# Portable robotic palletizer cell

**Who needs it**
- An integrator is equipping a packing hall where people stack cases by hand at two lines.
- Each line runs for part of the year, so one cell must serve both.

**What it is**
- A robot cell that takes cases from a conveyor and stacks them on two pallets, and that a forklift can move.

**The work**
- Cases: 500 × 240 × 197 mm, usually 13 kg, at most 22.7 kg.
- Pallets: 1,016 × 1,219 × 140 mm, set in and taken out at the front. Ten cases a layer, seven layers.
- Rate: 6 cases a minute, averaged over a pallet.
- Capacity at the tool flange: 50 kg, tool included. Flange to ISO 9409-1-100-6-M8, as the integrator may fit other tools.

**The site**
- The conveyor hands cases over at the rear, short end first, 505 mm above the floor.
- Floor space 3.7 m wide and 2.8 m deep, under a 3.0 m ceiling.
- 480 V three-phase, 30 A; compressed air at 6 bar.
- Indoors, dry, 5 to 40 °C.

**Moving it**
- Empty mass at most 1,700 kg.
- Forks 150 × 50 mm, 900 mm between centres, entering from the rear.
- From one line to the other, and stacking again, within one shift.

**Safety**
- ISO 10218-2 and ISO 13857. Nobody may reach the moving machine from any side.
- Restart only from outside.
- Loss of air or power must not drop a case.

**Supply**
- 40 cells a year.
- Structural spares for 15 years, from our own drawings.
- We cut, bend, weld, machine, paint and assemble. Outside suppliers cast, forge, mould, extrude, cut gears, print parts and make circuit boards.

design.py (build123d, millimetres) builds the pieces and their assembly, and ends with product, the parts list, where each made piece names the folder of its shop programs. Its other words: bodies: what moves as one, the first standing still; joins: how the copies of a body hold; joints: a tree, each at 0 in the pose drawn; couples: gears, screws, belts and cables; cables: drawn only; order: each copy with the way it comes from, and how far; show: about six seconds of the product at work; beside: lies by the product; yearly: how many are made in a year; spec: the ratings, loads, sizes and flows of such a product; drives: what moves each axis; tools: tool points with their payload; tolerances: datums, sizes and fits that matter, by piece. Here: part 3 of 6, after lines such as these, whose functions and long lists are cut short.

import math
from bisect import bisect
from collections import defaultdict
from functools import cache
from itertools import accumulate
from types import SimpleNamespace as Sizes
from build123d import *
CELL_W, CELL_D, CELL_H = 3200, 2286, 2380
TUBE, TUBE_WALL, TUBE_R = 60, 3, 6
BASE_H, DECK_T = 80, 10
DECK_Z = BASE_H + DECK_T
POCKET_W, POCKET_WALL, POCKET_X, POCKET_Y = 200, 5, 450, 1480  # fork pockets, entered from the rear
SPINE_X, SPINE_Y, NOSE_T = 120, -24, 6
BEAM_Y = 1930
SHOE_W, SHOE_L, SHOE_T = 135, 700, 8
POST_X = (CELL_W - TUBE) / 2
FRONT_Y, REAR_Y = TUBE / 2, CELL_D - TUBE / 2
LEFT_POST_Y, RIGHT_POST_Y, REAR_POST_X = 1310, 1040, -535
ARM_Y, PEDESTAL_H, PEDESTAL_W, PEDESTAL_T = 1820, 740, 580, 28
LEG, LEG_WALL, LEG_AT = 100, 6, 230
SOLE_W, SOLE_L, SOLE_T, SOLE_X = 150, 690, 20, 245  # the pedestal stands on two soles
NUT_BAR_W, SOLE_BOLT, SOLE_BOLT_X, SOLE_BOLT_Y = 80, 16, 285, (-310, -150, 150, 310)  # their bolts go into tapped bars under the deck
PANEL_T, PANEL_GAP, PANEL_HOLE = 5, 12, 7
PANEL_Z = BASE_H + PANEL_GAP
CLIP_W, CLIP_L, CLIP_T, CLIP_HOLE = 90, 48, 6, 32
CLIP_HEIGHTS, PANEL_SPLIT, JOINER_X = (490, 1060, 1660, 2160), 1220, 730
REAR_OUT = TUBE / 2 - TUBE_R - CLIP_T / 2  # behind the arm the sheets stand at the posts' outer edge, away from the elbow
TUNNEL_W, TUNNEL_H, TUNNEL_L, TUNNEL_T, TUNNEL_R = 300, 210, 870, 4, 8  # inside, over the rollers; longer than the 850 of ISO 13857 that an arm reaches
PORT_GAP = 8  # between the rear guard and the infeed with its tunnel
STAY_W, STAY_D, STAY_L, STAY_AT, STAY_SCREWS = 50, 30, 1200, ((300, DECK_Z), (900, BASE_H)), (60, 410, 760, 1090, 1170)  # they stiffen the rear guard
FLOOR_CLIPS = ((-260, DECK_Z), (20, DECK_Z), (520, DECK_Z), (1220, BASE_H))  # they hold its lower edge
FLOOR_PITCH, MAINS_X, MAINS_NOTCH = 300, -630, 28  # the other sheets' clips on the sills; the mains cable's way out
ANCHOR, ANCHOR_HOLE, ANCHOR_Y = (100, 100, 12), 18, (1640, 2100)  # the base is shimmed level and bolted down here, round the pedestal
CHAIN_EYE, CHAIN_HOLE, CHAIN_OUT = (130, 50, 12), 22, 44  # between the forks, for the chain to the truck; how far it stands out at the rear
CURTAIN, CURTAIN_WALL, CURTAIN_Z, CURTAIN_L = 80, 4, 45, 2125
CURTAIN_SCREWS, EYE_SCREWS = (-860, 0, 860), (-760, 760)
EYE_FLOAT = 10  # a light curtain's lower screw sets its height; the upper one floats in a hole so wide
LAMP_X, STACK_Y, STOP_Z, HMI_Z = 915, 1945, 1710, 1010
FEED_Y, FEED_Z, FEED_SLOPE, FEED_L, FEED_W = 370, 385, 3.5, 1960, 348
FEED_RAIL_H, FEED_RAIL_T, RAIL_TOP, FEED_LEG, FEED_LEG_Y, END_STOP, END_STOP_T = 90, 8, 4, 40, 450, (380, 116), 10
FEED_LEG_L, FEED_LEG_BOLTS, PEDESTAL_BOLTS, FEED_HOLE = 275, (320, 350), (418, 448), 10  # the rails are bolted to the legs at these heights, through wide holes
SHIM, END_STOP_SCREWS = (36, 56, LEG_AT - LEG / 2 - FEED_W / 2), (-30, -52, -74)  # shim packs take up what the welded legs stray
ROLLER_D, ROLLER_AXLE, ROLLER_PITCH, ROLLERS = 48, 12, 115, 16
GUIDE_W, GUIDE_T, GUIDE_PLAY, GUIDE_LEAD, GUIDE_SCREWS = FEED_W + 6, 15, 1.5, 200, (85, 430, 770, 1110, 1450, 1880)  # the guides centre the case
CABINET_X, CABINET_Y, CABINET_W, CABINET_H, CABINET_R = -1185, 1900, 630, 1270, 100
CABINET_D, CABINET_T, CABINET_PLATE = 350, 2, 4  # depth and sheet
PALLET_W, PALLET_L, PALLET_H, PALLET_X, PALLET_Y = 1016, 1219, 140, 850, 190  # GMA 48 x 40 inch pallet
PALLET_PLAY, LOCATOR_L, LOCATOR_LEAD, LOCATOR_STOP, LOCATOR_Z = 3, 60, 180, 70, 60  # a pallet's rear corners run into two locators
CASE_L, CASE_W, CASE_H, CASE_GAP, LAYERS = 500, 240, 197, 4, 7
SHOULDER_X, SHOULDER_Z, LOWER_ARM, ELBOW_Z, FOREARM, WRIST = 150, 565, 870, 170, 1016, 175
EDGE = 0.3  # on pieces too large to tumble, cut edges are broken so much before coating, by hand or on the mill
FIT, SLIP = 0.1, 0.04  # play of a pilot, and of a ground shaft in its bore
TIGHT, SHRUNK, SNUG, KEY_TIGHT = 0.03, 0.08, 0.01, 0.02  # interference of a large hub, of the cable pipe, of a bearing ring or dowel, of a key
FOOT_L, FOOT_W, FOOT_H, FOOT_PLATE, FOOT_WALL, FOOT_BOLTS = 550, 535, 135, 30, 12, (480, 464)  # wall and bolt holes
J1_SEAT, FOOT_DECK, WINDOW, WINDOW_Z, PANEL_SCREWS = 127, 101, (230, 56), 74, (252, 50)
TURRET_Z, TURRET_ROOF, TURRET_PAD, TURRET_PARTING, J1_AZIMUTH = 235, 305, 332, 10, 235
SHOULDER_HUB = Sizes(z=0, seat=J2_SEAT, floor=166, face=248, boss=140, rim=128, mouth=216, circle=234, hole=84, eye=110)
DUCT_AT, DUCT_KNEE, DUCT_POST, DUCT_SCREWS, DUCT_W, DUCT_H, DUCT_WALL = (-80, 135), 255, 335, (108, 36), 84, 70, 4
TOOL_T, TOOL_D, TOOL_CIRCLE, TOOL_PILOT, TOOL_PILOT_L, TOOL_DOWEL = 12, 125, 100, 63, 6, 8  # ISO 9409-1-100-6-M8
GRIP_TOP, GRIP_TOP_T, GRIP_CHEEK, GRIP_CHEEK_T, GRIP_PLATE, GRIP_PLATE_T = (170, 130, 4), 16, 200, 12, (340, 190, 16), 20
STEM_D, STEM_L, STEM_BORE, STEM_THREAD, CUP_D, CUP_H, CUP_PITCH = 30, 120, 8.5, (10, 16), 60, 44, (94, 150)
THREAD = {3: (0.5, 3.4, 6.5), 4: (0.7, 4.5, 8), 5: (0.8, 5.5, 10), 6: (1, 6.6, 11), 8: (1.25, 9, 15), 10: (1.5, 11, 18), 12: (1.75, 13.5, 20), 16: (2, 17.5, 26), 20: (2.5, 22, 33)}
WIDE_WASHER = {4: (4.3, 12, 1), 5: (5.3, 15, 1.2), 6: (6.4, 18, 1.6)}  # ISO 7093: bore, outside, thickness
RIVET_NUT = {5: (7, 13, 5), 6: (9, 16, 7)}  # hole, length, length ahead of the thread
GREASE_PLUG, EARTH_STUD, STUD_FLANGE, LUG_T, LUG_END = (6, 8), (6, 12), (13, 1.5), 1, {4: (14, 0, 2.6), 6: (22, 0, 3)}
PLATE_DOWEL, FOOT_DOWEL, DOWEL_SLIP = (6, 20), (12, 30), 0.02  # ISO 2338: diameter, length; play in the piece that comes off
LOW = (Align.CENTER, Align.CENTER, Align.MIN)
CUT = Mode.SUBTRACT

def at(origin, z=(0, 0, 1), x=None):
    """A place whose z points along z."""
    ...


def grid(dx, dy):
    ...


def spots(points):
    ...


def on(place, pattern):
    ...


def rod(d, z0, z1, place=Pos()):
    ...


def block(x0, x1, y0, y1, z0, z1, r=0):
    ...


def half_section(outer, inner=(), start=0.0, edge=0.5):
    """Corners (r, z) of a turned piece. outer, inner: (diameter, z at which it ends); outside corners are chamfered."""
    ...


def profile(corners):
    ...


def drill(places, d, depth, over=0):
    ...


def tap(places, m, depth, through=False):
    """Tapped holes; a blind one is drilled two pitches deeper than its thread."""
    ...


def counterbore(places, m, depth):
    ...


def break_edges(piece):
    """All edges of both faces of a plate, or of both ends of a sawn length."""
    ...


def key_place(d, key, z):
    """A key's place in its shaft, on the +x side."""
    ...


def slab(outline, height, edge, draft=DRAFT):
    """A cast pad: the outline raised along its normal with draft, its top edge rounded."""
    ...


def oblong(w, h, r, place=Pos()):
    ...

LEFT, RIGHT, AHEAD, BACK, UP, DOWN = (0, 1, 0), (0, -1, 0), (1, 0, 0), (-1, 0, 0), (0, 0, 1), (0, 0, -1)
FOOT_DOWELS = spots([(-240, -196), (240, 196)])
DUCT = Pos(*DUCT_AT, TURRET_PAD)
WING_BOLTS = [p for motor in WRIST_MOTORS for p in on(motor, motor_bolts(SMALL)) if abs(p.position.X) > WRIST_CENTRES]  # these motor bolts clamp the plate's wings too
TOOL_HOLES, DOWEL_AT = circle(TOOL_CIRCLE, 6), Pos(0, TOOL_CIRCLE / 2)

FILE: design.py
DUCT_PATH = [(DUCT_AT[0], 40), (DUCT_AT[0], DUCT_KNEE), (SHOULDER_X, DUCT_POST)]
DUCT_MOUTH, DUCT_END, DUCT_FOOT, DUCT_SIZE = 96, SHOULDER_HUB.face + 16, 8, (104, 108)
DUCT_BOND = 0.5  # the glue's gap on each side of the post's spigot
DUCT_SEAM = Plane((SHOULDER_X, DUCT_POST, TURRET_PAD + DUCT_H + 12))  # the duct is in two pieces, to fit the printer


@cache
def cable_duct():
    """From the turret's deck round the lower arm's hub to its centre; in the turret's coordinates."""
    with BuildPart() as duct:
        for wall, mode in ((0, Mode.ADD), (DUCT_WALL, CUT)):
            with BuildSketch(Plane.XY.offset(TURRET_PAD + wall), mode=Mode.PRIVATE) as plan:
                for a, b in zip(DUCT_PATH, DUCT_PATH[1:]):
                    SlotCenterPoint(((a[0] + b[0]) / 2, (a[1] + b[1]) / 2), b, DUCT_W - 2 * wall)
            add(slab(Pos(0, 0, TURRET_PAD + wall) * plan.sketch_local.face(), DUCT_H - 2 * wall, 16 - wall, 0.5), mode=mode)
            w, l = (size / 2 - wall for size in DUCT_SIZE)
            add(block(SHOULDER_X - w, SHOULDER_X + w, DUCT_POST - l, DUCT_POST + l, TURRET_PAD - 2 + wall, SHOULDER_Z + 84 - wall, 26 - wall), mode=mode)
            add(block(SHOULDER_X - 48 + wall, SHOULDER_X + 48 - wall, DUCT_END - 40, DUCT_POST + 20, SHOULDER_Z - 44 + wall, SHOULDER_Z + 66 - wall, 24 - wall), mode=mode)
            if not wall:
                extrude(oblong(DUCT_SCREWS[0] + 20, DUCT_SCREWS[1] + 24, 8, DUCT), DUCT_FOOT, dir=UP)
        add([block(-200, 0, -50, DUCT_MOUTH, 300, 450), block(50, 250, 150, DUCT_END, 480, 700)], mode=CUT)
        drill(on(DUCT * Pos(0, 0, DUCT_FOOT), grid(*DUCT_SCREWS)), THREAD[6][1], DUCT_FOOT)
    return duct.part


def make_duct_trough():
    with BuildPart() as trough:
        add(cable_duct())
        split(bisect_by=DUCT_SEAM, keep=Keep.BOTTOM)
    return trough.part


def make_duct_post():
    """Its spigot is glued into the trough with gap-filling polyurethane."""
    ring = lambda inset: oblong(DUCT_SIZE[0] - 2 * inset, DUCT_SIZE[1] - 2 * inset, 26 - inset, DUCT_SEAM.location)
    with BuildPart() as post:
        add(cable_duct())
        split(bisect_by=DUCT_SEAM, keep=Keep.TOP)
        extrude(ring(1) - ring(DUCT_WALL + 3), 8, dir=UP)
        extrude(ring(DUCT_WALL + DUCT_BOND) - ring(DUCT_WALL + 3), 10, dir=DOWN)
    return post.part


PANEL_SHEET, PLUG, PLUG_AT, BATTERY_AT = 4, (104, 36), -45, 52
# Bulkhead unions, with threads of 1 mm pitch: thread, across flats, lengths inside and outside the plate, tube, depth of its sockets, and place
AIR_UNION = Sizes(m=20, across=24, inside=28, outside=14, tube=10, socket=18, place=Pos(99, 12))
GREASE_UNION = Sizes(m=10, across=14, inside=20, outside=7, tube=6, socket=10, place=Pos(99, -17))
UNION_NUT, ADAPTER_L = 5, 18
PLUG_SCREWS, BATTERY_SCREWS, PLATE_STUD = grid(PLUG[0] + 14, 28), spots([(0, -16), (0, 16)]), at((74, -12, 0), DOWN, BACK)


def make_connector_plate():
    with BuildPart() as plate:
        extrude(oblong(WINDOW[0] + 42, WINDOW[1] + 16, 10), PANEL_SHEET)
        extrude(oblong(PLUG[0] + 1, PLUG[1] + 1, 3, Pos(PLUG_AT, 0)), PANEL_SHEET, mode=CUT)
        top = Pos(0, 0, PANEL_SHEET)
        drill(on(top, grid(*PANEL_SCREWS)), THREAD[5][1], PANEL_SHEET)
        tap(on(top * Pos(PLUG_AT, 0), PLUG_SCREWS) + on(top * Pos(BATTERY_AT, 0), BATTERY_SCREWS), 4, PANEL_SHEET, through=True)
        for union in (AIR_UNION, GREASE_UNION):
            drill([top * union.place], union.m + 0.5, PANEL_SHEET)
        drill([top * Pos(BATTERY_AT, 0)], 8, PANEL_SHEET)
    return plate.part


def make_base_connector():
    with BuildPart() as plug:
        extrude(oblong(PLUG[0] + 24, PLUG[1] + 10, 4), 4)
        add([block(-PLUG[0] / 2, PLUG[0] / 2, -PLUG[1] / 2, PLUG[1] / 2, -20, 56, 3)])
        drill(on(Pos(0, 0, 4), PLUG_SCREWS), THREAD[4][1], 4)
    return plug.part


def make_battery_case():
    with BuildPart() as case:
        extrude(oblong(60, 58, 6), 40)
        fillet(case.faces().sort_by(Axis.Z)[-1].edges(), 3)
        drill(on(Pos(0, 0, 40), BATTERY_SCREWS), THREAD[4][1], 40)
        drill(on(Pos(0, 0, 40), BATTERY_SCREWS), THREAD[4][2], 36)
    return case.part


def make_air_fitting(thread):
    """A push-in fitting with an M10 thread of that length."""
    with BuildPart() as fitting:
        add([rod(10, -thread, 0), rod(13, 0, 20)])
        with BuildSketch():
            RegularPolygon(7, 6, major_radius=False)
        extrude(amount=7)
        drill([Pos(0, 0, 20)], 5, 20 + thread)
    return fitting.part


def make_bulkhead(u):
    """The air union takes a hose at each end; the grease union a tube inside, and it has a nipple outside."""
    with BuildPart() as union:
        revolve(profile(half_section([(u.m, 0), (u.m - 1, u.outside)], start=-u.inside)), Axis.Z)
        with BuildSketch():
            RegularPolygon(u.across / 2, 6, major_radius=False)
        extrude(amount=6)
        drill([Pos(0, 0, u.outside)], u.tube - 2, u.outside + u.inside)
        drill([at((0, 0, -u.inside), DOWN)], u.tube, u.socket)
        if u is AIR_UNION:
            drill([Pos(0, 0, u.outside)], u.tube, u.socket)
        else:
            revolve(profile(half_section([(5, u.outside + 3), (6.5, u.outside + 7)], [(2, u.outside + 7)], u.outside - 1, 1)), Axis.Z)
    return union.part


def make_grease_adapter():
    """It screws into the foot's grease port, and takes the tube."""
    m, length = GREASE_PLUG
    with BuildPart() as adapter:
        revolve(profile(half_section([(m, 0), (10, ADAPTER_L)], [(3, ADAPTER_L - GREASE_UNION.socket), (GREASE_UNION.tube, ADAPTER_L)], -length)), Axis.Z)
        with BuildSketch():
            RegularPolygon(6, 6, major_radius=False)
            Circle(1.5, mode=CUT)
        extrude(amount=6)
    return adapter.part


def make_nut(m, across, height):
    with BuildPart() as nut:
        with BuildSketch():
            RegularPolygon(across / 2, 6, major_radius=False)
            Circle(m / 2, mode=CUT)
        extrude(amount=height)
    return nut.part


def make_saddle():
    with BuildPart() as saddle:
        add([rod(18, 0, 4), block(-20, 20, -7, 7, 3, 7)])
        for side in (-1, 1):
            add(rod(20, -7, 7, at((side * 17, 0, 13), LEFT)))
            add(rod(13, -8, 8, at((side * 17, 0, 13), LEFT)), mode=CUT)
        drill([Pos(0, 0, 7)], THREAD[6][1], 7)
    return saddle.part


# ================================================================ the vacuum gripper (z down from the tool flange)
GRIP_SPIGOT, GRIP_WINDOW = 5, (130, 70, 16)
CHEEK_Y = (GRIP_TOP[1] - GRIP_CHEEK_T) / 2
CHEEK_SCREWS = grid(140, 2 * CHEEK_Y)
CUPS = [Pos((i - 1.5) * CUP_PITCH[0], j * CUP_PITCH[1] / 2) for j in (-1, 1) for i in range(4)]
EJECTOR, EJECTOR_X, EJECTOR_SCREWS = (56, 50, 44), 128, spots([(0, -17), (0, 17)])
VALVE, VALVE_Z, VALVE_SCREWS = (110, 56, 36), 120, spots([(-44, 0), (44, 0)])
STEM_SECTION = half_section([(STEM_D, STEM_L)], edge=1)


def make_gripper_top():
    with BuildPart() as top:
        extrude(oblong(*GRIP_TOP), GRIP_TOP_T)
        add(rod(TOOL_PILOT - FIT, -GRIP_SPIGOT, 0))
        drill(on(Pos(0, 0, GRIP_TOP_T), TOOL_HOLES), THREAD[8][1], GRIP_TOP_T)
        drill([Pos(0, 0, GRIP_TOP_T) * DOWEL_AT], TOOL_DOWEL + 0.1, GRIP_TOP_T)
        counterbore(on(Rot(180, 0, 0), CHEEK_SCREWS), 6, GRIP_TOP_T)
    return top.part


def make_gripper_cheek():
    with BuildPart() as cheek:
        Box(GRIP_TOP[0] - 8, GRIP_CHEEK, GRIP_CHEEK_T, align=LOW)
        for side in (-1, 1):
            tap([at((p.position.X, side * GRIP_CHEEK / 2, GRIP_CHEEK_T / 2), (0, side, 0)) for p in CHEEK_SCREWS[::2]], 6, 13)
        tap(on(Pos(0, VALVE_Z - GRIP_CHEEK / 2, GRIP_CHEEK_T), VALVE_SCREWS), 5, GRIP_CHEEK_T, through=True)
    return cheek.part


def make_gripper_plate():
    with BuildPart() as plate:
        extrude(oblong(*GRIP_PLATE), GRIP_PLATE_T)
        top = Pos(0, 0, GRIP_PLATE_T)
        extrude(oblong(*GRIP_WINDOW), GRIP_PLATE_T, mode=CUT)
        break_edges(plate)
        drill(on(top, CUPS), THREAD[10][1], GRIP_PLATE_T)
        counterbore(on(top, CHEEK_SCREWS), 6, GRIP_PLATE_T)
        for side in (-1, 1):
            tap(on(top * Pos(side * EJECTOR_X, 0), EJECTOR_SCREWS), 5, GRIP_PLATE_T, through=True)
    return plate.part

def make_cup_stem():
    with BuildPart() as stem:
        revolve(profile(STEM_SECTION), Axis.Z)
        drill([Rot(180, 0, 0), Pos(0, 0, STEM_L)], *STEM_THREAD)
        drill([Pos(0, 0, STEM_L)], STEM_BORE, STEM_L)
    return stem.part


def make_suction_cup():
    with BuildPart() as cup:
        outside = [(5, -12), (5, 0), (12, 0), (12, 10), (27, 18), (19, 25), (28, 31), (21, 36), (CUP_D / 2, CUP_H)]
        revolve(profile([(2.5, -12), *outside, *((r - 2.5, z + 0.5 * (z < 20)) for r, z in outside[:3:-1]), (2.5, 13)]), Axis.Z)
    return cup.part


def make_block_unit(size, screws, m):
    """A bought unit in a block, with counterbored holes that leave a grip of 8."""
    w, h, d = size
    with BuildPart() as unit:
        extrude(oblong(w, h, 4), d)
        chamfer(unit.faces().sort_by(Axis.Z)[-1].edges(), 2)
        drill(on(Pos(0, 0, d), screws), THREAD[m][1], d)
        drill(on(Pos(0, 0, d), screws), THREAD[m][2], d - 8)
    return unit.part


# ================================================================ base, pedestal and guard frame
def tube(w, h, wall, length, nuts=(), m=0, vent=True):
    """Box section along z, with holes through one wall for rivet nuts of thread m. A closed tube gets a vent."""
    holes = [*((place, RIVET_NUT[m][0]) for place in nuts), *([(at((0, h / 2, 40), LEFT), 7)] if vent else [])]
    return Sizes(w=w, h=h, wall=wall, r=2 * wall, length=length, nuts=list(nuts), m=m, holes=holes)


def on_face(normal, z, x=0):
    """A place on a side of a 60 mm tube."""
    return Pos(0, 0, z) * at(Vector(normal) * TUBE / 2, normal, UP) * Pos(0, x)


CURTAIN_MID = CURTAIN_Z + CURTAIN_L / 2
LAMP_SCREWS, BOX_SCREWS, HMI_SCREWS = (-38, 38), (-24, 24), (-70, 70)
BEAM_NUT, BEAM_NUTS = 17, (550, 870)  # for the cabinet
CLEAR_W, CLEAR_D = CELL_W - 2 * TUBE, CELL_D - 2 * TUBE
TUBES = {
    "Spine": tube(POCKET_W, BASE_H, POCKET_WALL, CELL_D - SPINE_Y, vent=False),
    "Fork pocket": tube(POCKET_W, BASE_H, POCKET_WALL, CELL_D - POCKET_Y, vent=False),
    "Cross beam": tube(TUBE, BASE_H, 4, CLEAR_W / 2 - POCKET_X - POCKET_W / 2, [at((BEAM_NUT, BASE_H / 2, z), LEFT) for z in BEAM_NUTS], 6),
    "Side sill": tube(TUBE, BASE_H, 4, CLEAR_D),
    "Pedestal leg": tube(LEG, LEG, LEG_WALL, PEDESTAL_H - PEDESTAL_T - DECK_Z - SOLE_T, [at((-LEG / 2, 0, z - DECK_Z - SOLE_T), BACK) for z in PEDESTAL_BOLTS], 6),
    "Front post": tube(TUBE, TUBE, TUBE_WALL, CELL_H, [on_face(RIGHT, CURTAIN_MID + z) for z in CURTAIN_SCREWS], 6, vent=False),
    "Rear post": tube(TUBE, TUBE, TUBE_WALL, CELL_H, vent=False),
    "Middle post": tube(TUBE, TUBE, TUBE_WALL, CELL_H - TUBE - DECK_Z, [on_face(AHEAD, STOP_Z - DECK_Z + z) for z in BOX_SCREWS], 5),
    "Side post": tube(TUBE, TUBE, TUBE_WALL, CELL_H - TUBE - BASE_H, [on_face(BACK, HMI_Z - BASE_H + z) for z in HMI_SCREWS], 6),
    "Long rail": tube(TUBE, TUBE, TUBE_WALL, CLEAR_W, [on_face(LEFT, CLEAR_W / 2 + side * LAMP_X + z) for side in (-1, 1) for z in LAMP_SCREWS], 5),
    "Side rail": tube(TUBE, TUBE, TUBE_WALL, CLEAR_D, [on_face(LEFT, STACK_Y - TUBE + z) for z in LAMP_SCREWS], 5),
    "Stay": tube(STAY_W, STAY_D, TUBE_WALL, STAY_L, [at((0, STAY_D / 2, z), LEFT) for z in STAY_SCREWS], 5, vent=False),
    "Infeed leg": tube(FEED_LEG, FEED_LEG, 3, FEED_LEG_L, [at((-FEED_LEG / 2, 0, z - DECK_Z), BACK) for z in FEED_LEG_BOLTS], 6, vent=False)}


def make_tube(t):
    with BuildPart() as piece:
        with BuildSketch():
            RectangleRounded(t.w, t.h, t.r)
            RectangleRounded(t.w - 2 * t.wall, t.h - 2 * t.wall, t.r - t.wall, mode=CUT)
        extrude(amount=t.length)
        break_edges(piece)
        for place, d in t.holes:
            drill([place], d, t.wall + 1)
    return piece.part


FRAME_EARTH = Pos(-545, 2140, DECK_Z) * Rot(0, 0, 180)
EYE, EYE_HOLES = (34, 56, 24), spots([(0, -14), (0, -2)])
SOLE_BOLTS = [Pos(side * SOLE_BOLT_X, ARM_Y + y) for side in (-1, 1) for y in SOLE_BOLT_Y]
PALLET_END = PALLET_Y + PALLET_L
PALLET_EYES = [Pos(side * (PALLET_X - PALLET_W / 2 + 22), PALLET_END + 40, DECK_Z) for side in (-1, 1)]  # each looks at the end of a stringer


def locator(side, mouth):
    """The edge that takes a pallet's inner (-1) or outer (1) rear corner: a lead-in from the mouth, a flank and a stop."""
    flank = PALLET_X + side * (PALLET_W / 2 + PALLET_PLAY)
    stop = flank - side * LOCATOR_STOP
    return [(mouth, PALLET_END - LOCATOR_L - LOCATOR_LEAD), (flank, PALLET_END - LOCATOR_L), (flank, PALLET_END), (stop, PALLET_END), (stop, POCKET_Y)]


def make_deck():
    front, half, wide = SPINE_Y - NOSE_T, SPINE_X + POCKET_W / 2, POCKET_X + POCKET_W / 2 + 20
    edge = [(half, front), *locator(-1, half), (wide, POCKET_Y), (wide, CELL_D)]
    with BuildPart() as deck:
        with BuildSketch() as plan:
            Polygon(*edge, *((-x, y) for x, y in edge[::-1]), align=None)
            fillet(plan.vertices(), PALLET_PLAY)
        extrude(amount=DECK_T)
        break_edges(deck)
        drill(on(Pos(0, 0, DECK_T), SOLE_BOLTS), THREAD[SOLE_BOLT][1], DECK_T)
        tap([Pos(0, 0, -BASE_H) * FRAME_EARTH], 6, DECK_T, through=True)
        tap([Pos(0, 0, -BASE_H) * eye * p for eye in PALLET_EYES for p in EYE_HOLES], 4, DECK_T, through=True)
    return deck.part


def make_pallet_locator():
    """Welded to the sill; it takes over from the shoe's edge."""
    edge = locator(1, CLEAR_W / 2 - SHOE_W + 10)
    with BuildPart() as plate:
        with BuildSketch() as plan:
            Polygon(*edge[::-1], (CLEAR_W / 2, PALLET_END - LOCATOR_L), (CLEAR_W / 2, POCKET_Y), align=None)
            fillet(plan.vertices(), PALLET_PLAY)
        extrude(amount=DECK_T, dir=UP)
        break_edges(plate)
    return plate.part


def make_anchor_plate():
    w, h, t = ANCHOR
    with BuildPart() as plate:
        extrude(oblong(w, h, 3, Pos(w / 2, 0)), t)
        drill([Pos(0.6 * w, 0, t)], ANCHOR_HOLE, t)
    return plate.part


def make_chain_eye():
    """Welded flat on a spine's side; x points backward from the spine's end."""
    w, h, t = CHAIN_EYE
    with BuildPart() as eye:
        extrude(oblong(w, h, 12, Pos(CHAIN_OUT - w / 2, 0)), t)
        break_edges(eye)
        drill([Pos(CHAIN_OUT - 24, 0, t)], CHAIN_HOLE, t)
    return eye.part


def make_flat(w, h, t, r=3):
    with BuildPart() as flat:
        extrude(oblong(w, h, r), t)
        break_edges(flat)
    return flat.part


def make_nose_plate():
    return make_flat(2 * SPINE_X + POCKET_W, BASE_H, NOSE_T)


def make_pedestal_sole():
    with BuildPart() as sole:
        extrude(oblong(SOLE_W, SOLE_L, 12), SOLE_T)
        break_edges(sole)
        drill([Pos(SOLE_BOLT_X - SOLE_X, y, SOLE_T) for y in SOLE_BOLT_Y], THREAD[SOLE_BOLT][1], SOLE_T)
    return sole.part


def make_nut_bar():
    with BuildPart() as bar:
        extrude(oblong(NUT_BAR_W, SOLE_L, 12), SOLE_T)
        break_edges(bar)
        tap([Pos(0, y, SOLE_T) for y in SOLE_BOLT_Y], SOLE_BOLT, SOLE_T, through=True)
    return bar.part


def make_shoe():
    """The corner post's floor plate; its edge keeps a pallet off the post."""
    with BuildPart() as shoe:
        with BuildSketch() as plan:
            Polygon((0, 0), (SHOE_W, 0), (SHOE_W, SHOE_L - 120), (0, SHOE_L), align=None)
            fillet(plan.vertices(), 5)
        extrude(amount=SHOE_T)
        break_edges(shoe)
        drill([Pos(SHOE_W / 2, 90, SHOE_T)], 14, SHOE_T)  # for a floor anchor
    return shoe.part


def make_pedestal_top():
    """Faced and drilled once it is welded to its legs and soles."""
    with BuildPart() as top:
        extrude(oblong(PEDESTAL_W, PEDESTAL_W, 12), PEDESTAL_T)
        drill([Pos(0, 0, PEDESTAL_T)], 120, PEDESTAL_T)
        break_edges(top)
        tap(on(Pos(0, 0, PEDESTAL_T), grid(*FOOT_BOLTS[::-1])), 20, PEDESTAL_T, through=True)
        drill(on(Pos(0, 0, PEDESTAL_T) * Rot(0, 0, -90), FOOT_DOWELS), FOOT_DOWEL[0] - SNUG, PEDESTAL_T)
    return top.part


def make_clip():
    with BuildPart() as clip:
        extrude(oblong(CLIP_W, CLIP_L, 3, Pos(0, CLIP_L / 2)), CLIP_T)
        tap([Pos(0, CLIP_HOLE, CLIP_T)], 5, CLIP_T, through=True)
    return clip.part


JOINER_HOLES = spots([(0, -25), (0, 25)])


def make_joiner():
    with BuildPart() as joiner:
        extrude(oblong(CLIP_W, 80, 6), CLIP_T)
        tap(on(Pos(0, 0, CLIP_T), JOINER_HOLES), 5, CLIP_T, through=True)
    return joiner.part


def make_tube_cap():
    with BuildPart() as cap:
        extrude(oblong(TUBE, TUBE, TUBE_R), 4)
        extrude(oblong(TUBE - 2 * TUBE_WALL + 0.06, TUBE - 2 * TUBE_WALL + 0.06, TUBE_R - TUBE_WALL), -14)
        extrude(oblong(TUBE - 11, TUBE - 11, 2), -14, mode=CUT)
    return cap.part


def bay(a, b, top_clips, low=PANEL_Z, high=CELL_H - TUBE - PANEL_GAP, floor_clips=None, stays=(), joiner=None, port=None, windows=(), out=0):
    """A guard panel between the posts at a and b. Its x runs from a to b, y is the height; out: how far its clips stand outside the posts' middle."""
    x0, x1 = a + TUBE / 2, b - TUBE / 2
    count = round((x1 - x0) / FLOOR_PITCH)
    clips = [Pos(x, z) * Rot(0, 0, turn) for x, turn in ((x0, -90), (x1, 90)) for z in CLIP_HEIGHTS if low < z < high]
    clips += [Pos(x, CELL_H - TUBE) * Rot(0, 0, 180) for x in top_clips]
    clips += [Pos(round(x0 + (x1 - x0) * (k + 0.5) / count), BASE_H) for k in range(count)] if floor_clips is None else [Pos(-x, z) for x, z in floor_clips]
    backed = [Pos(-x, foot + z) for x, foot in stays for z in STAY_SCREWS] + (on(Pos(joiner, PANEL_SPLIT), JOINER_HOLES) if joiner else [])
    holes = [p * Pos(0, CLIP_HOLE) for p in clips] + [p for p in backed if low < p.position.Y < high]
    return Sizes(x0=x0 + PANEL_GAP, x1=x1 - PANEL_GAP, low=low, high=high, clips=clips, holes=holes, port=port, windows=windows, out=out)


def infeed_port():
    """The opening that follows the infeed and its tunnel; a tongue closes the room between the rails, up to the rollers."""
    level = round(FEED_Z + (CELL_D - FEED_Y) * math.tan(math.radians(FEED_SLOPE)))
    tongue, rail, wall = FEED_W / 2 - FEED_RAIL_T - PORT_GAP, GUIDE_W / 2 + PORT_GAP, TUNNEL_W / 2 + TUNNEL_T + PORT_GAP
    low, flange, roof = RAIL_TOP - FEED_RAIL_H - PORT_GAP, RAIL_TOP + GUIDE_T + TUNNEL_T + PORT_GAP, TUNNEL_H + TUNNEL_T + PORT_GAP
    half = [(tongue, -PORT_GAP), (tongue, low), (rail, low), (rail, flange), (wall, flange), (wall, roof)]
    return [(side * x, level + z) for side in (1, -1) for x, z in half[::side]]


ISOLATOR_AT, HANDLE_D, HANDLE_WINDOW = (215, 760), 66, 80  # on the cabinet's back, so that it is worked and locked from outside the guard
BEHIND_ARM = dict(stays=STAY_AT, joiner=-JOINER_X, out=REAR_OUT)
BAYS = {  # clear sheets; the left and rear walls count x backward, as seen from outside
    "Left front panel": bay(-LEFT_POST_Y, -FRONT_Y, (-950, -370)), "Left rear panel": bay(-REAR_Y, -LEFT_POST_Y, (-1980, -1590)),
    "Right front panel": bay(FRONT_Y, RIGHT_POST_Y, (370, 730)), "Right rear panel": bay(RIGHT_POST_Y, REAR_Y, (1345, 1950)),
    "Rear left panel": bay(-REAR_POST_X, POST_X, (820, 1315), windows=((-CABINET_X - ISOLATOR_AT[0], BASE_H + ISOLATOR_AT[1], HANDLE_WINDOW), (-MAINS_X, PANEL_Z, MAINS_NOTCH))),
    "Rear upper panel": bay(-POST_X, -REAR_POST_X, (-1175, -JOINER_X, 100), low=PANEL_SPLIT + 3, floor_clips=(), **BEHIND_ARM),
    "Rear lower panel": bay(-POST_X, -REAR_POST_X, (), low=DECK_Z + 6, high=PANEL_SPLIT - 3, floor_clips=FLOOR_CLIPS, port=infeed_port(), **BEHIND_ARM)}


def make_panel(b):
    with BuildPart() as panel:
        with BuildSketch() as sheet:
            with Locations((b.x0, b.low)):
                Rectangle(b.x1 - b.x0, b.high - b.low, align=Align.MIN)
            if b.port:
                Polygon(*b.port, align=None, mode=CUT)
            fillet(sheet.vertices(), 10)
        extrude(amount=PANEL_T)
        drill(on(Pos(0, 0, PANEL_T), b.holes), PANEL_HOLE, PANEL_T)
        for x, z, d in b.windows:
            drill([Pos(x, z, PANEL_T)], d, PANEL_T)
    return panel.part


CHANNEL_CORNER = 0.5
CHANNEL = [(0, -CURTAIN / 2), (CURTAIN, -CURTAIN / 2), (CURTAIN, CURTAIN_WALL - CURTAIN / 2), (CURTAIN_WALL, CURTAIN_WALL - CURTAIN / 2),
           (CURTAIN_WALL, CURTAIN / 2 - CURTAIN_WALL), (CURTAIN, CURTAIN / 2 - CURTAIN_WALL), (CURTAIN, CURTAIN / 2), (0, CURTAIN / 2)]
BAR = (44, 40, 2040)


def channel_section():
    """The extrusion comes with its corners broken."""
    with BuildSketch() as section:
        Polygon(*CHANNEL, align=None)
        chamfer(section.vertices().filter_by(lambda v: v.X != CURTAIN_WALL), CHANNEL_CORNER)
    return section.face()


def make_curtain_channel():
    """Its back is at x = 0, and its +y flange lies on the post."""
    with BuildPart() as channel:
        extrude(channel_section(), CURTAIN_L / 2, dir=UP, both=True)
        break_edges(channel)
        drill([at((TUBE / 2, CURTAIN / 2, z), LEFT) for z in CURTAIN_SCREWS], THREAD[6][1], CURTAIN_WALL)
        drill([at((TUBE / 2, -CURTAIN / 2, z), RIGHT) for z in CURTAIN_SCREWS], 12, CURTAIN_WALL)  # for the driver
        for z, d in zip(EYE_SCREWS, (THREAD[6][1], EYE_FLOAT)):
            drill([at((0, -8, z), BACK)], d, CURTAIN_WALL)
        chamfer(channel.edges().filter_by(GeomType.CIRCLE).filter_by(lambda edge: edge.center().Y < CURTAIN_WALL + 1 - CURTAIN / 2), EDGE)  # the driver's holes stay open to the hand
    return channel.part


def make_curtain_bar():
    with BuildPart() as bar:
        extrude(oblong(*BAR[:2], 5, Pos(BAR[0] / 2, 0)), BAR[2] / 2, both=True)
        drill([at((0, 0, z), BACK) for z in EYE_SCREWS], 6, 12)
    return bar.part


def make_lamp_base(height):
    with BuildPart() as base:
        extrude(oblong(94, 46, 12), 5)
        add([rod(46, 0, 24), rod(26 if height > 60 else 46, 0, height - 16), rod(62, height - 16, height)])
        drill([Pos(x, 0, 5) for x in LAMP_SCREWS], THREAD[5][1], 5)
    return base.part


def make_lamp_lens(height):
    with BuildPart() as lens:
        add(rod(62, 0, height))
        fillet(lens.edges().sort_by(Axis.Z)[-1], 4)
        add(rod(56, 0, height - 3), mode=CUT)
    return lens.part


STOP_BOX, REGULATOR, BOX_HOLES = (72, 60, 64), (170, 70, 84), spots((x, 0) for x in BOX_SCREWS)


def make_filter_regulator():
    """With the knob of its dump valve."""
    knob = Pos(-58, 0, REGULATOR[2])
    with BuildPart() as unit:
        add(make_block_unit(REGULATOR, BOX_HOLES, 5))
        add([rod(40, 0, 8, knob), knob * block(-20, 20, -5, 5, 4, 28, 2)])
        drill([knob * at((10, 5, 18), LEFT)], 7, 10)
    return unit.part


BUTTON_NECK = (22, 8)  # the thread of a panel button


def make_stop_button(neck=0):
    with BuildPart() as button:
        add([rod(BUTTON_NECK[0], -neck, 12), rod(40, 12, 24)])
        fillet(button.edges().sort_by(Axis.Z)[-1], 6)
    return button.part


def make_reset_button():
    with BuildPart() as button:
        revolve(profile(half_section([(BUTTON_NECK[0], 0), (28, 10)], start=-BUTTON_NECK[1], edge=1)), Axis.Z)
    return button.part


HMI = Sizes(w=300, h=220, top=36, bottom=110, ear=50, screen=(220, 140))
DESK = at((-HMI.ear / 2 - HMI.w / 2, 0, (HMI.top + HMI.bottom) / 2), tuple(Vector(0, HMI.bottom - HMI.top, HMI.h).normalized()))
STATION_STOP, RESET, KEY_SWITCH, PENDANT = (DESK * Pos(x, 80) for x in (-105, -35, 35, 105))


def make_touch_panel():
    """A desk housing with an ear for the post; z points away from the guard, y up."""
    with BuildPart() as panel:
        with BuildSketch(Plane.YZ.offset(-HMI.ear / 2)) as side:
            Polygon((-HMI.h / 2, 0), (HMI.h / 2, 0), (HMI.h / 2, HMI.top), (-HMI.h / 2, HMI.bottom), align=None)
            fillet(side.vertices(), 5)
        extrude(amount=-HMI.w)
        add(block(-HMI.ear, HMI.ear / 2, -90, 90, 0, 5))
        extrude(oblong(*HMI.screen, 4, DESK * Pos(0, -28)), -2, mode=CUT)
        add([rod(28, 0, 8, KEY_SWITCH), rod(32, 0, 12, PENDANT)])
        add([KEY_SWITCH * block(-1, 1, -5, 5, 2, 8), rod(24, 4, 12, PENDANT)], mode=CUT)
        drill([STATION_STOP, RESET], BUTTON_NECK[0], BUTTON_NECK[1] + 4)
        drill([Pos(0, z, 5) for z in HMI_SCREWS], THREAD[6][1], 5)
    return panel.part


# ================================================================ the gravity infeed (y along the track, z = 0 on the rollers' tops)
ROLLER_AT = [42, *(128 + ROLLER_PITCH * k for k in range(ROLLERS))]
GUIDE_Y, GUIDE_HOLE_X, EYE_AT = 48, (FEED_W - FEED_RAIL_T) / 2, (18, -4)
FEED_MOUNTS = [(FEED_LEG_Y, FEED_LEG_BOLTS), *((ARM_Y + side * LEG_AT, PEDESTAL_BOLTS) for side in (-1, 1))]  # in the cell: y, and the heights of two bolts
END_STOP_Z = RAIL_TOP - FEED_RAIL_H + END_STOP[1] / 2
END_STOP_HOLES = [Pos(side * GUIDE_HOLE_X, z - END_STOP_Z, END_STOP_T) for side in (-1, 1) for z in END_STOP_SCREWS]
TUNNEL_Y, TUNNEL_Z, TUNNEL_HOLE = FEED_L - TUNNEL_L, RAIL_TOP + GUIDE_T, 6


def make_infeed_rail():
    """Flat: x along the track, y up."""
    with BuildPart() as rail:
        with BuildSketch():
            with Locations((0, RAIL_TOP)):
                Rectangle(FEED_L, FEED_RAIL_H, align=(Align.MIN, Align.MAX))
        extrude(amount=FEED_RAIL_T)
        break_edges(rail)
        drill([Pos(x, -ROLLER_D / 2, FEED_RAIL_T) for x in ROLLER_AT], THREAD[6][1], FEED_RAIL_T)
        drill([Rot(0, 0, -FEED_SLOPE) * Pos(y - FEED_Y, z - FEED_Z, FEED_RAIL_T) for y, heights in FEED_MOUNTS for z in heights], FEED_HOLE, FEED_RAIL_T)
        tap([at((x, RAIL_TOP, FEED_RAIL_T / 2), LEFT) for x in GUIDE_SCREWS] + [at((0, z, FEED_RAIL_T / 2), BACK) for z in END_STOP_SCREWS], 4, 12)
        tap(on(Pos(*EYE_AT, FEED_RAIL_T), EYE_HOLES), 4, FEED_RAIL_T, through=True)
    return rail.part


def make_guide():
    """It lies on its rail and reaches in over the rollers, with a funnel at the rear; its wide holes let it be set to the case."""
    inner, outer = CASE_W / 2 + GUIDE_PLAY, GUIDE_W / 2
    with BuildPart() as guide:
        with BuildSketch() as plan:
            Polygon((inner, GUIDE_Y), (outer, GUIDE_Y), (outer, FEED_L), (TUNNEL_W / 2, FEED_L), (inner, FEED_L - GUIDE_LEAD), align=None)
            fillet(plan.vertices(), 4)
        extrude(amount=GUIDE_T)
        drill([Pos(GUIDE_HOLE_X, y, GUIDE_T) for y in GUIDE_SCREWS], PANEL_HOLE, GUIDE_T)
    return guide.part


def make_tunnel():
    """A clear hat section on the guides, over the infeed's rear end: the cases pass, an arm does not reach its inner end."""
    half, high, t = TUNNEL_W / 2, TUNNEL_H - TUNNEL_Z, TUNNEL_T
    side = [(0, high), (half, high), (half, 0), (GUIDE_W / 2, 0), (GUIDE_W / 2, t), (half + t, t), (half + t, high + t), (0, high + t)]
    with BuildPart() as tunnel:
        with BuildSketch(Plane.XZ) as hat:
            Polygon(*side, align=None)
            for corners, r in (((side[1], side[5]), TUNNEL_R), ((side[2], side[6]), TUNNEL_R + t)):
                fillet([v for v in hat.vertices() if (round(v.X), round(v.Y)) in corners], r)
            mirror(about=Plane.YZ)
        extrude(amount=-TUNNEL_L)
        drill([Pos(s * GUIDE_HOLE_X, y - TUNNEL_Y, t) for s in (-1, 1) for y in GUIDE_SCREWS if y > TUNNEL_Y], TUNNEL_HOLE, t)
    return tunnel.part


def make_end_stop():
    with BuildPart() as stop:
        extrude(oblong(*END_STOP, 6), END_STOP_T)
        break_edges(stop)
        drill(END_STOP_HOLES, THREAD[4][1], END_STOP_T)
    return stop.part


def make_shim_pack():
    """Its slot is open upward, so that it slides over both bolts; the leaves are drawn as one"""
    w, h, t = SHIM
    with BuildPart() as pack:
        with BuildSketch():
            RectangleRounded(w, h, 3)
            with Locations((0, 8)):
                SlotOverall(h, 7, rotation=90, mode=CUT)
        extrude(amount=t)
    return pack.part


def make_roller_tube():
    half = FEED_W / 2 - FEED_RAIL_T - 2
    with BuildPart() as roller:
        revolve(profile(half_section([(ROLLER_D, half)], [(ROLLER_AXLE + 0.2, 14 - half), (ROLLER_D - 3, half - 14), (ROLLER_AXLE + 0.2, half)], -half, 1)), Axis.Z)
    return roller.part


AXLE_ENDS = [at((0, 0, side * (FEED_W / 2 - FEED_RAIL_T)), (0, 0, side)) for side in (-1, 1)]


def make_roller_axle():
    with BuildPart() as axle:
        Cylinder(ROLLER_AXLE / 2, FEED_W - 2 * FEED_RAIL_T)
        drill(AXLE_ENDS, 6, 14)
    return axle.part


# ================================================================ the cabinet (x across, y up, z toward the front from its back)
OPENING = Sizes(x0=-280, x1=130, y0=50, y1=1170)
COVER_SCREWS = spots((x, y) for x in (OPENING.x0 - 14, OPENING.x1 + 14) for y in (80, 610, 1140))
FLOOR_BOLTS = [(-POCKET_X - POCKET_W / 2 - x - CABINET_X, CABINET_Y + CABINET_D - y + BEAM_NUT) for x in BEAM_NUTS for y in (BEAM_Y, REAR_Y)]
GLAND_PLACES, LARGE_GLANDS = [(y, z) for y in (90, 150, 210) for z in range(50, 301, 50)][:16], (4, 8, 9, 12, 15)
GLANDS = {25: [GLAND_PLACES[k] for k in LARGE_GLANDS], 16: [p for k, p in enumerate(GLAND_PLACES) if k not in LARGE_GLANDS]}
FAN_AT, OUTLET_AT, FAN, FILTER_T, ISOLATOR_SCREWS = (330, 175), (1060, 175), 120, 8, spots([(-24, 0), (24, 0)])  # air comes in low and leaves high
FAN_SCREWS = grid(FAN - 15, FAN - 15)
RESISTOR, RESISTOR_AT, RESISTOR_SCREWS = (500, 140, 70), (690, 130), grid(476, 100)  # outside the right wall, where its heat stays out of the cabinet
GASKET_T, GASKET_GAP = 3, 2  # the cover's foam, free and squeezed
BRAKE_TERMINALS = range(-58, 43, 20)
BOARD, BOARD_AT, BOARD_HOLES, BOARD_SPACER = (160, 80), (-170, 250), spots((x, y) for x in (-74, -28, 32, 74) for y in (-34, 34)), 11
UNITS = {  # centre, size
    "Servo amplifier": ((-75, 960), (380, 300, 220)), "Robot controller": ((-165, 640), (200, 240, 160)), "Power supply": ((50, 690), (90, 140, 120)),
    "Safety relay": ((50, 480), (46, 120, 115)), "Safety monitor": ((50, 330), (90, 120, 115)), "Contactor": ((-200, 420), (56, 100, 110)),
    "Circuit protector": ((-30, 690), (42, 120, 110))}
UNIT_EARTHS = {"Servo amplifier": (Pos(150, 100), 6), "Power supply": (Pos(10, -36), 4)}  # the earth screw on a unit's front, and its thread
SECOND_CONTACTOR = 80
BACK_STUDS, COVER_STUD, SIDE_STUD = [Pos(270, 620) * Rot(0, 0, 90), Pos(-270, 130), Pos(220, 1060) * Rot(0, 0, 180), Pos(200, 560) * Rot(0, 0, 90)], Pos(-250, 130) * Rot(0, 0, 90), (45, 35)  # earth studs


def unit_screws(size):
    return grid(size[0] - 24, size[1] - 20) if size[0] > 150 else spots([(0, 10 - size[1] / 2), (0, size[1] / 2 - 10)])


def cabinet_outline(inset):
    with BuildSketch() as outline:
        with Locations((0, CABINET_PLATE * bool(inset))):
            Rectangle(CABINET_W - 2 * inset, CABINET_H - inset - CABINET_PLATE * bool(inset), align=(Align.CENTER, Align.MIN))
        fillet(outline.vertices().group_by(Axis.Y)[-1], CABINET_R - inset)
    return outline.sketch.face()


def side_holes():
    """Openings in the shell's right side: height, depth, diameter."""
    around = lambda centre, screws, d: [(centre[0] + p.position.X, centre[1] + p.position.Y, d) for p in screws]
    vents = [hole for centre in (FAN_AT, OUTLET_AT) for hole in [(*centre, FAN - 6), *around(centre, FAN_SCREWS, THREAD[4][1])]]
    return [*vents, *around(RESISTOR_AT, RESISTOR_SCREWS, RIVET_NUT[5][0]), *((y, z, m + 0.5) for m, places in GLANDS.items() for y, z in places)]


def make_cabinet_shell():
    outer, inner = cabinet_outline(0), cabinet_outline(CABINET_T)
    with BuildPart() as shell:
        extrude(outer, CABINET_D, dir=UP)
        extrude(inner, CABINET_D, dir=UP, mode=CUT)
        add(block(CABINET_T - CABINET_W / 2, CABINET_W / 2 - CABINET_T, -1, 10, -1, CABINET_D + 1), mode=CUT)
        break_edges(shell)
        add([rod(d, 0, -CABINET_T, at((CABINET_W / 2, y, z), AHEAD)) for y, z, d in side_holes()], mode=CUT)
    return shell.part


def make_cabinet_floor():
    with BuildPart() as floor:
        extrude(oblong(CABINET_W - 2 * CABINET_T, CABINET_D, 1, Pos(0, CABINET_D / 2)), CABINET_PLATE)
        break_edges(floor)
        drill([Pos(x, z, CABINET_PLATE) for x, z in FLOOR_BOLTS], THREAD[6][1], CABINET_PLATE)
    return floor.part


def unit_places(name):
    return [Pos(*UNITS[name][0], CABINET_PLATE) * Pos(k * SECOND_CONTACTOR, 0) for k in range(2 if name == "Contactor" else 1)]


def make_cabinet_back():
    outline = cabinet_outline(CABINET_T)
    with BuildPart() as back:
        extrude(outline, CABINET_PLATE, dir=UP)
        break_edges(back)
        tap([place * p for name, (_, size) in UNITS.items() for place in unit_places(name) for p in unit_screws(size)], 4, CABINET_PLATE, through=True)
        tap(on(Pos(*BOARD_AT, CABINET_PLATE), BOARD_HOLES), 3, CABINET_PLATE, through=True)
        drill([Pos(*ISOLATOR_AT, CABINET_PLATE)], 22, CABINET_PLATE)
        drill(on(Pos(*ISOLATOR_AT, CABINET_PLATE), ISOLATOR_SCREWS), THREAD[4][1], CABINET_PLATE)
    return back.part


def round_opening(margin, r):
    o = OPENING
    return oblong(o.x1 - o.x0 + 2 * margin, o.y1 - o.y0 + 2 * margin, r, Pos((o.x0 + o.x1) / 2, (o.y0 + o.y1) / 2))


def make_cabinet_front():
    outline = cabinet_outline(CABINET_T)
    with BuildPart() as front:
        extrude(outline, CABINET_PLATE, dir=UP)
        extrude(round_opening(0, 12), CABINET_PLATE, dir=UP, mode=CUT)
        break_edges(front)
        tap(on(Pos(0, 0, CABINET_PLATE), COVER_SCREWS), 4, CABINET_PLATE, through=True)
    return front.part


def make_cabinet_cover():
    with BuildPart() as cover:
        extrude(round_opening(27, 30), CABINET_T)
        break_edges(cover)
        drill(on(Pos(0, 0, CABINET_T), COVER_SCREWS), THREAD[4][1], CABINET_T)
    return cover.part


def make_cover_gasket():
    with BuildPart() as gasket:
        extrude(round_opening(26, 29), GASKET_T)
        extrude(round_opening(1, 13), GASKET_T, mode=CUT)
        drill(on(Pos(0, 0, GASKET_T), COVER_SCREWS), THREAD[4][1], GASKET_T)
    return gasket.part


def unit_earth(name):
    return Pos(0, 0, UNITS[name][1][2]) * UNIT_EARTHS[name][0]


def make_panel_unit(name):
    """A bought unit on its 4 mm mounting plate."""
    w, h, d = size = UNITS[name][1]
    with BuildPart() as unit:
        extrude(oblong(w, h, 3), 4)
        extrude(oblong(w, h - 40, 3), d)
        with BuildSketch(Plane.XY.offset(d)):
            with GridLocations(14, 1, int(w / 14) - 1, 1):
                Rectangle(5, h / 3)
        extrude(amount=-3, mode=CUT)
        drill(on(Pos(0, 0, 4), unit_screws(size)), THREAD[4][1], 4)
        if name in UNIT_EARTHS:
            drill([unit_earth(name)], UNIT_EARTHS[name][1], 12)
    return unit.part


def make_braking_resistor():
    """In a louvred cage on its base plate, with the terminals at the lower end, toward -x."""
    length, w, h = RESISTOR
    with BuildPart() as resistor:
        extrude(oblong(length, w, 4), 2)
        extrude(oblong(length - 50, w, 4), h)
        with BuildSketch(Plane.XY.offset(h)):
            with GridLocations(16, 1, 24, 1):
                Rectangle(5, w - 30)
        extrude(amount=-3, mode=CUT)
        drill(on(Pos(0, 0, 2), RESISTOR_SCREWS), THREAD[5][1], 2)
    return resistor.part


def make_fan():
    with BuildPart() as fan:
        extrude(oblong(FAN, FAN, 6), 38)
        add(rod(FAN - 6, 0, 38), mode=CUT)
        add([rod(46, 2, 36), *(Rot(0, 0, 90 * k) * block(0, FAN / 2 - 1, -2, 2, 32, 36) for k in range(4))])
        add([Rot(0, 0, 51.4 * k) * Pos(0, 0, 16) * Rot(35, 0, 0) * block(18, 52, -16, 16, -0.8, 0.8) for k in range(7)])
        drill([p * Rot(180, 0, 0) for p in FAN_SCREWS], 4, 12)
    return fan.part


def make_fan_filter():
    """A louvred frame with a dust mat, over the fan and over the outlet. The mat is left off"""
    with BuildPart() as frame:
        extrude(oblong(FAN + 4, FAN + 4, 6), FILTER_T)
        with BuildSketch():
            with GridLocations(10, 1, 9, 1):
                Rectangle(7, 88)
        extrude(amount=FILTER_T, mode=CUT)
        drill(on(Pos(0, 0, FILTER_T), FAN_SCREWS), THREAD[4][1], FILTER_T)
    return frame.part


def make_isolator():
    with BuildPart() as switch:
        extrude(oblong(70, 64, 4), 72)
        add([rod(20, -6, 0), block(-4, 4, -4, 4, -24, -6)])
        drill([p * Rot(180, 0, 0) for p in ISOLATOR_SCREWS], 4, 12)
    return switch.part


def make_isolator_handle():
    """On the isolator's square shaft, with the padlock's hole; its plate covers the screws."""
    with BuildPart() as handle:
        add([rod(HANDLE_D, 0, 18), block(-7, 7, -30, 30, 14, 42, 3)])
        add([rod(HANDLE_D - 6, 0, 4), block(TIGHT - 4, 4 - TIGHT, TIGHT - 4, 4 - TIGHT, 0, 20)], mode=CUT)
        drill([at((7, 18, 30), AHEAD)], 8, 14)
    return handle.part


def make_gland(m):
    with BuildPart() as gland:
        add(make_nut(m - 4, m + 6, 6))
        revolve(profile(half_section([(m, 10), (m + 4, 22), (m - 1, 26)], [(m - 7, 26)], -10)), Axis.Z)
    return gland.part


def make_mains_plug():
    with BuildPart() as plug:
        revolve(profile(half_section([(30, 25), (56, 100), (68, 112), (57, 155)], [(0, 115), (52, 155)], edge=3)), Axis.Z)
    return plug.part


def make_brake_board():
    with BuildPart() as board:
        Box(*BOARD, 1.6, align=LOW)
        drill(on(Pos(0, 0, 1.6), BOARD_HOLES), 3.2, 1.6)
    return board.part


# ================================================================ what the cell works on
def make_pallet():
    with BuildPart() as pallet:
        with GridLocations((PALLET_W - 44) / 2, 1, 3, 1), Locations((0, 0, 17)):
            Box(44, PALLET_L, PALLET_H - 34, align=LOW)
        for z, count in ((0, 3), (PALLET_H - 17, 7)):
            with GridLocations(1, (PALLET_L - 130) / (count - 1), 1, count), Locations((0, 0, z)):
                Box(PALLET_W, 130, 17, align=LOW)
    return pallet.part


def make_case():
    with BuildPart() as case:
        Box(CASE_L, CASE_W, CASE_H, align=LOW)
        chamfer(case.edges(), 3)
    return case.part


# ================================================================ where every copy goes, on which body, and in what order
# The arm's screws are class 12.9 and set in threadlocker, its gear cases are closed with liquid gasket, and plugs and air fittings have thread sealant;
# these films are no pieces
PLACES, BODIES, JOINS, ORDER, JOINTS, COUPLES, STANDARD = defaultdict(list), defaultdict(list, cell=[]), [], [], [], [], {}


def way(place, direction=UP):
    return (place * Pos(*direction)).position - place.position


def numbers(v):
    return [round(c, 5) for c in v]


def note(name, on_body, place):
    PLACES[name].append(place)
    BODIES[on_body].append(copy := f"{name}-{len(PLACES[name])}")
    return copy


def put(steps, copies, source, travel):
    steps.append({"put": list(copies), "from": numbers(Vector(source)), "travel": travel})


def fit(steps, name, on_body, places, source=None, travel=80, join=None, to=()):
    """Puts a copy at a place, or at each of several, coming from source (else from its own +z), and joins it to others."""
    many = isinstance(places, list)
    copies = [note(name, on_body, place) for place in (places if many else [places])]
    put(steps, copies, source or way(PLACES[name][-1]), travel)
    JOINS.extend([copy, other, join] for copy in copies for other in ([to] if isinstance(to, str) else to))
    return copies if many else copies[0]


def group(name):
    ORDER.append({"group": name, "steps": (steps := [])})
    return steps


def lead_in(steps, copies, *moves):
    steps.append({"put": list(copies), "path": [numbers(Vector(move)) for move in moves]})


def screw(steps, on_body, places, m, length, button=False, travel=0, side=None):
    """side: for each place, the way by which its screw is brought in line with the hole."""
    name = f"{'Button screw' if button else 'Screw'} M{m}x{length}"
    STANDARD[name] = f"{'ISO7380' if button else 'ISO4762'} M{m}x{length}"
    if not side:
        return fit(steps, name, on_body, places, travel=travel or length + 2)
    for place in places:
        lead_in(steps, [note(name, on_body, place)], way(place) * (travel or length + 2), side(place))


def on_washers(steps, on_body, places, m, length, button=False, out=()):
    """Screws that bear on plastics or on a wide hole. out: their way from under what stands above them."""
    heads = [place * Pos(0, 0, WIDE_WASHER[m][2]) for place in places]
    fit(steps, f"Wide washer M{m}", on_body, places, travel=5)
    screw(steps, on_body, heads, m, length, button)
    if out:
        for step in [steps.pop(-2), steps.pop()]:
            lead_in(steps, step["put"], *out)

def plugs(steps, on_body, places, sunk=1):
    for place in places:
        fit(steps, "Grease plug", on_body, place * Pos(0, 0, -sunk), travel=GREASE_PLUG[1] + sunk + 2)


def earth_stud(steps, face, sheet):
    """A stud welded on a sheet, with a lug and a nut of its own. Returns the lug's place."""
    fit(steps, "Earth stud", "cell", face, travel=20, join="weld", to=sheet)
    fit(steps, "Earth lug", "cell", lug := face * Pos(0, 0, STUD_FLANGE[1]), travel=20)
    fit(steps, "Earth nut", "cell", lug * Pos(0, 0, LUG_T), travel=20)
    return lug


def dowels(steps, on_body, faces, size, host):
    """Pressed half their length into the host's faces."""
    d, length = size
    name = "Dowel" if d == TOOL_DOWEL else f"Dowel {d}x{length}"
    STANDARD[name] = f"ISO2338 {d}x{length}"
    fit(steps, name, on_body, [face * Pos(0, 0, -length / 2) for face in faces], travel=length, join="press", to=host)


def outward(centre, far):
    """From an axis through a place, at right angles to the axis."""
    def side(place):
        p = (centre.inverse() * place).position
        return way(centre, (p.X, p.Y, 0)).normalized() * far
    return side


def key(steps, on_body, shaft_place, d, size, z, shaft):
    name = "Key {}x{}x{}".format(*size)
    STANDARD[name] = "parallel key DIN 6885 A {}x{}x{}".format(*size)
    return fit(steps, name, on_body, shaft_place * key_place(d, size, z), travel=8, join="press", to=shaft)


def bearing(steps, number, place, inner_body, outer_body, source, travel, shaft=None, seated_in=None):
    rings = note(f"Bearing {number} inner ring", inner_body, place), note(f"Bearing {number} outer ring", outer_body, place)
    put(steps, rings, source, travel)
    JOINS.extend([ring, other, "press"] for ring, other in zip(rings, (shaft, seated_in)) if other)
    return rings


def hinge(name, on_body, moves, place, direction=UP, **more):
    JOINTS.append({"name": name, "type": "hinge", "on": on_body, "moves": moves, "at": numbers(place.position), "axis": numbers(way(place, direction)), **more})


def meshed(a, a_teeth, b, b_teeth, mitre=False):
    """The place b, turned until its gear meshes with the gear at a; and b's turns for one of a."""
    contact = a.position + (way(a) + way(b)) * 10 if mitre else (a.position + b.position) / 2
    angles = [math.degrees(math.atan2(p.Y, p.X)) for p in ((place.inverse() * Pos(contact)).position for place in (a, b))]
    sense = math.copysign(1, way(a).cross(contact - a.position).dot(way(b).cross(contact - b.position)))
    return b * Rot(0, 0, angles[1] - (180 + sense * angles[0] * a_teeth) / b_teeth), sense * a_teeth / b_teeth


def couple(follows, drive, ratio, follower, driver, **more):
    COUPLES.append({"follows": follows, "drive": drive, "ratio": ratio, "between": [follower, driver], **more})
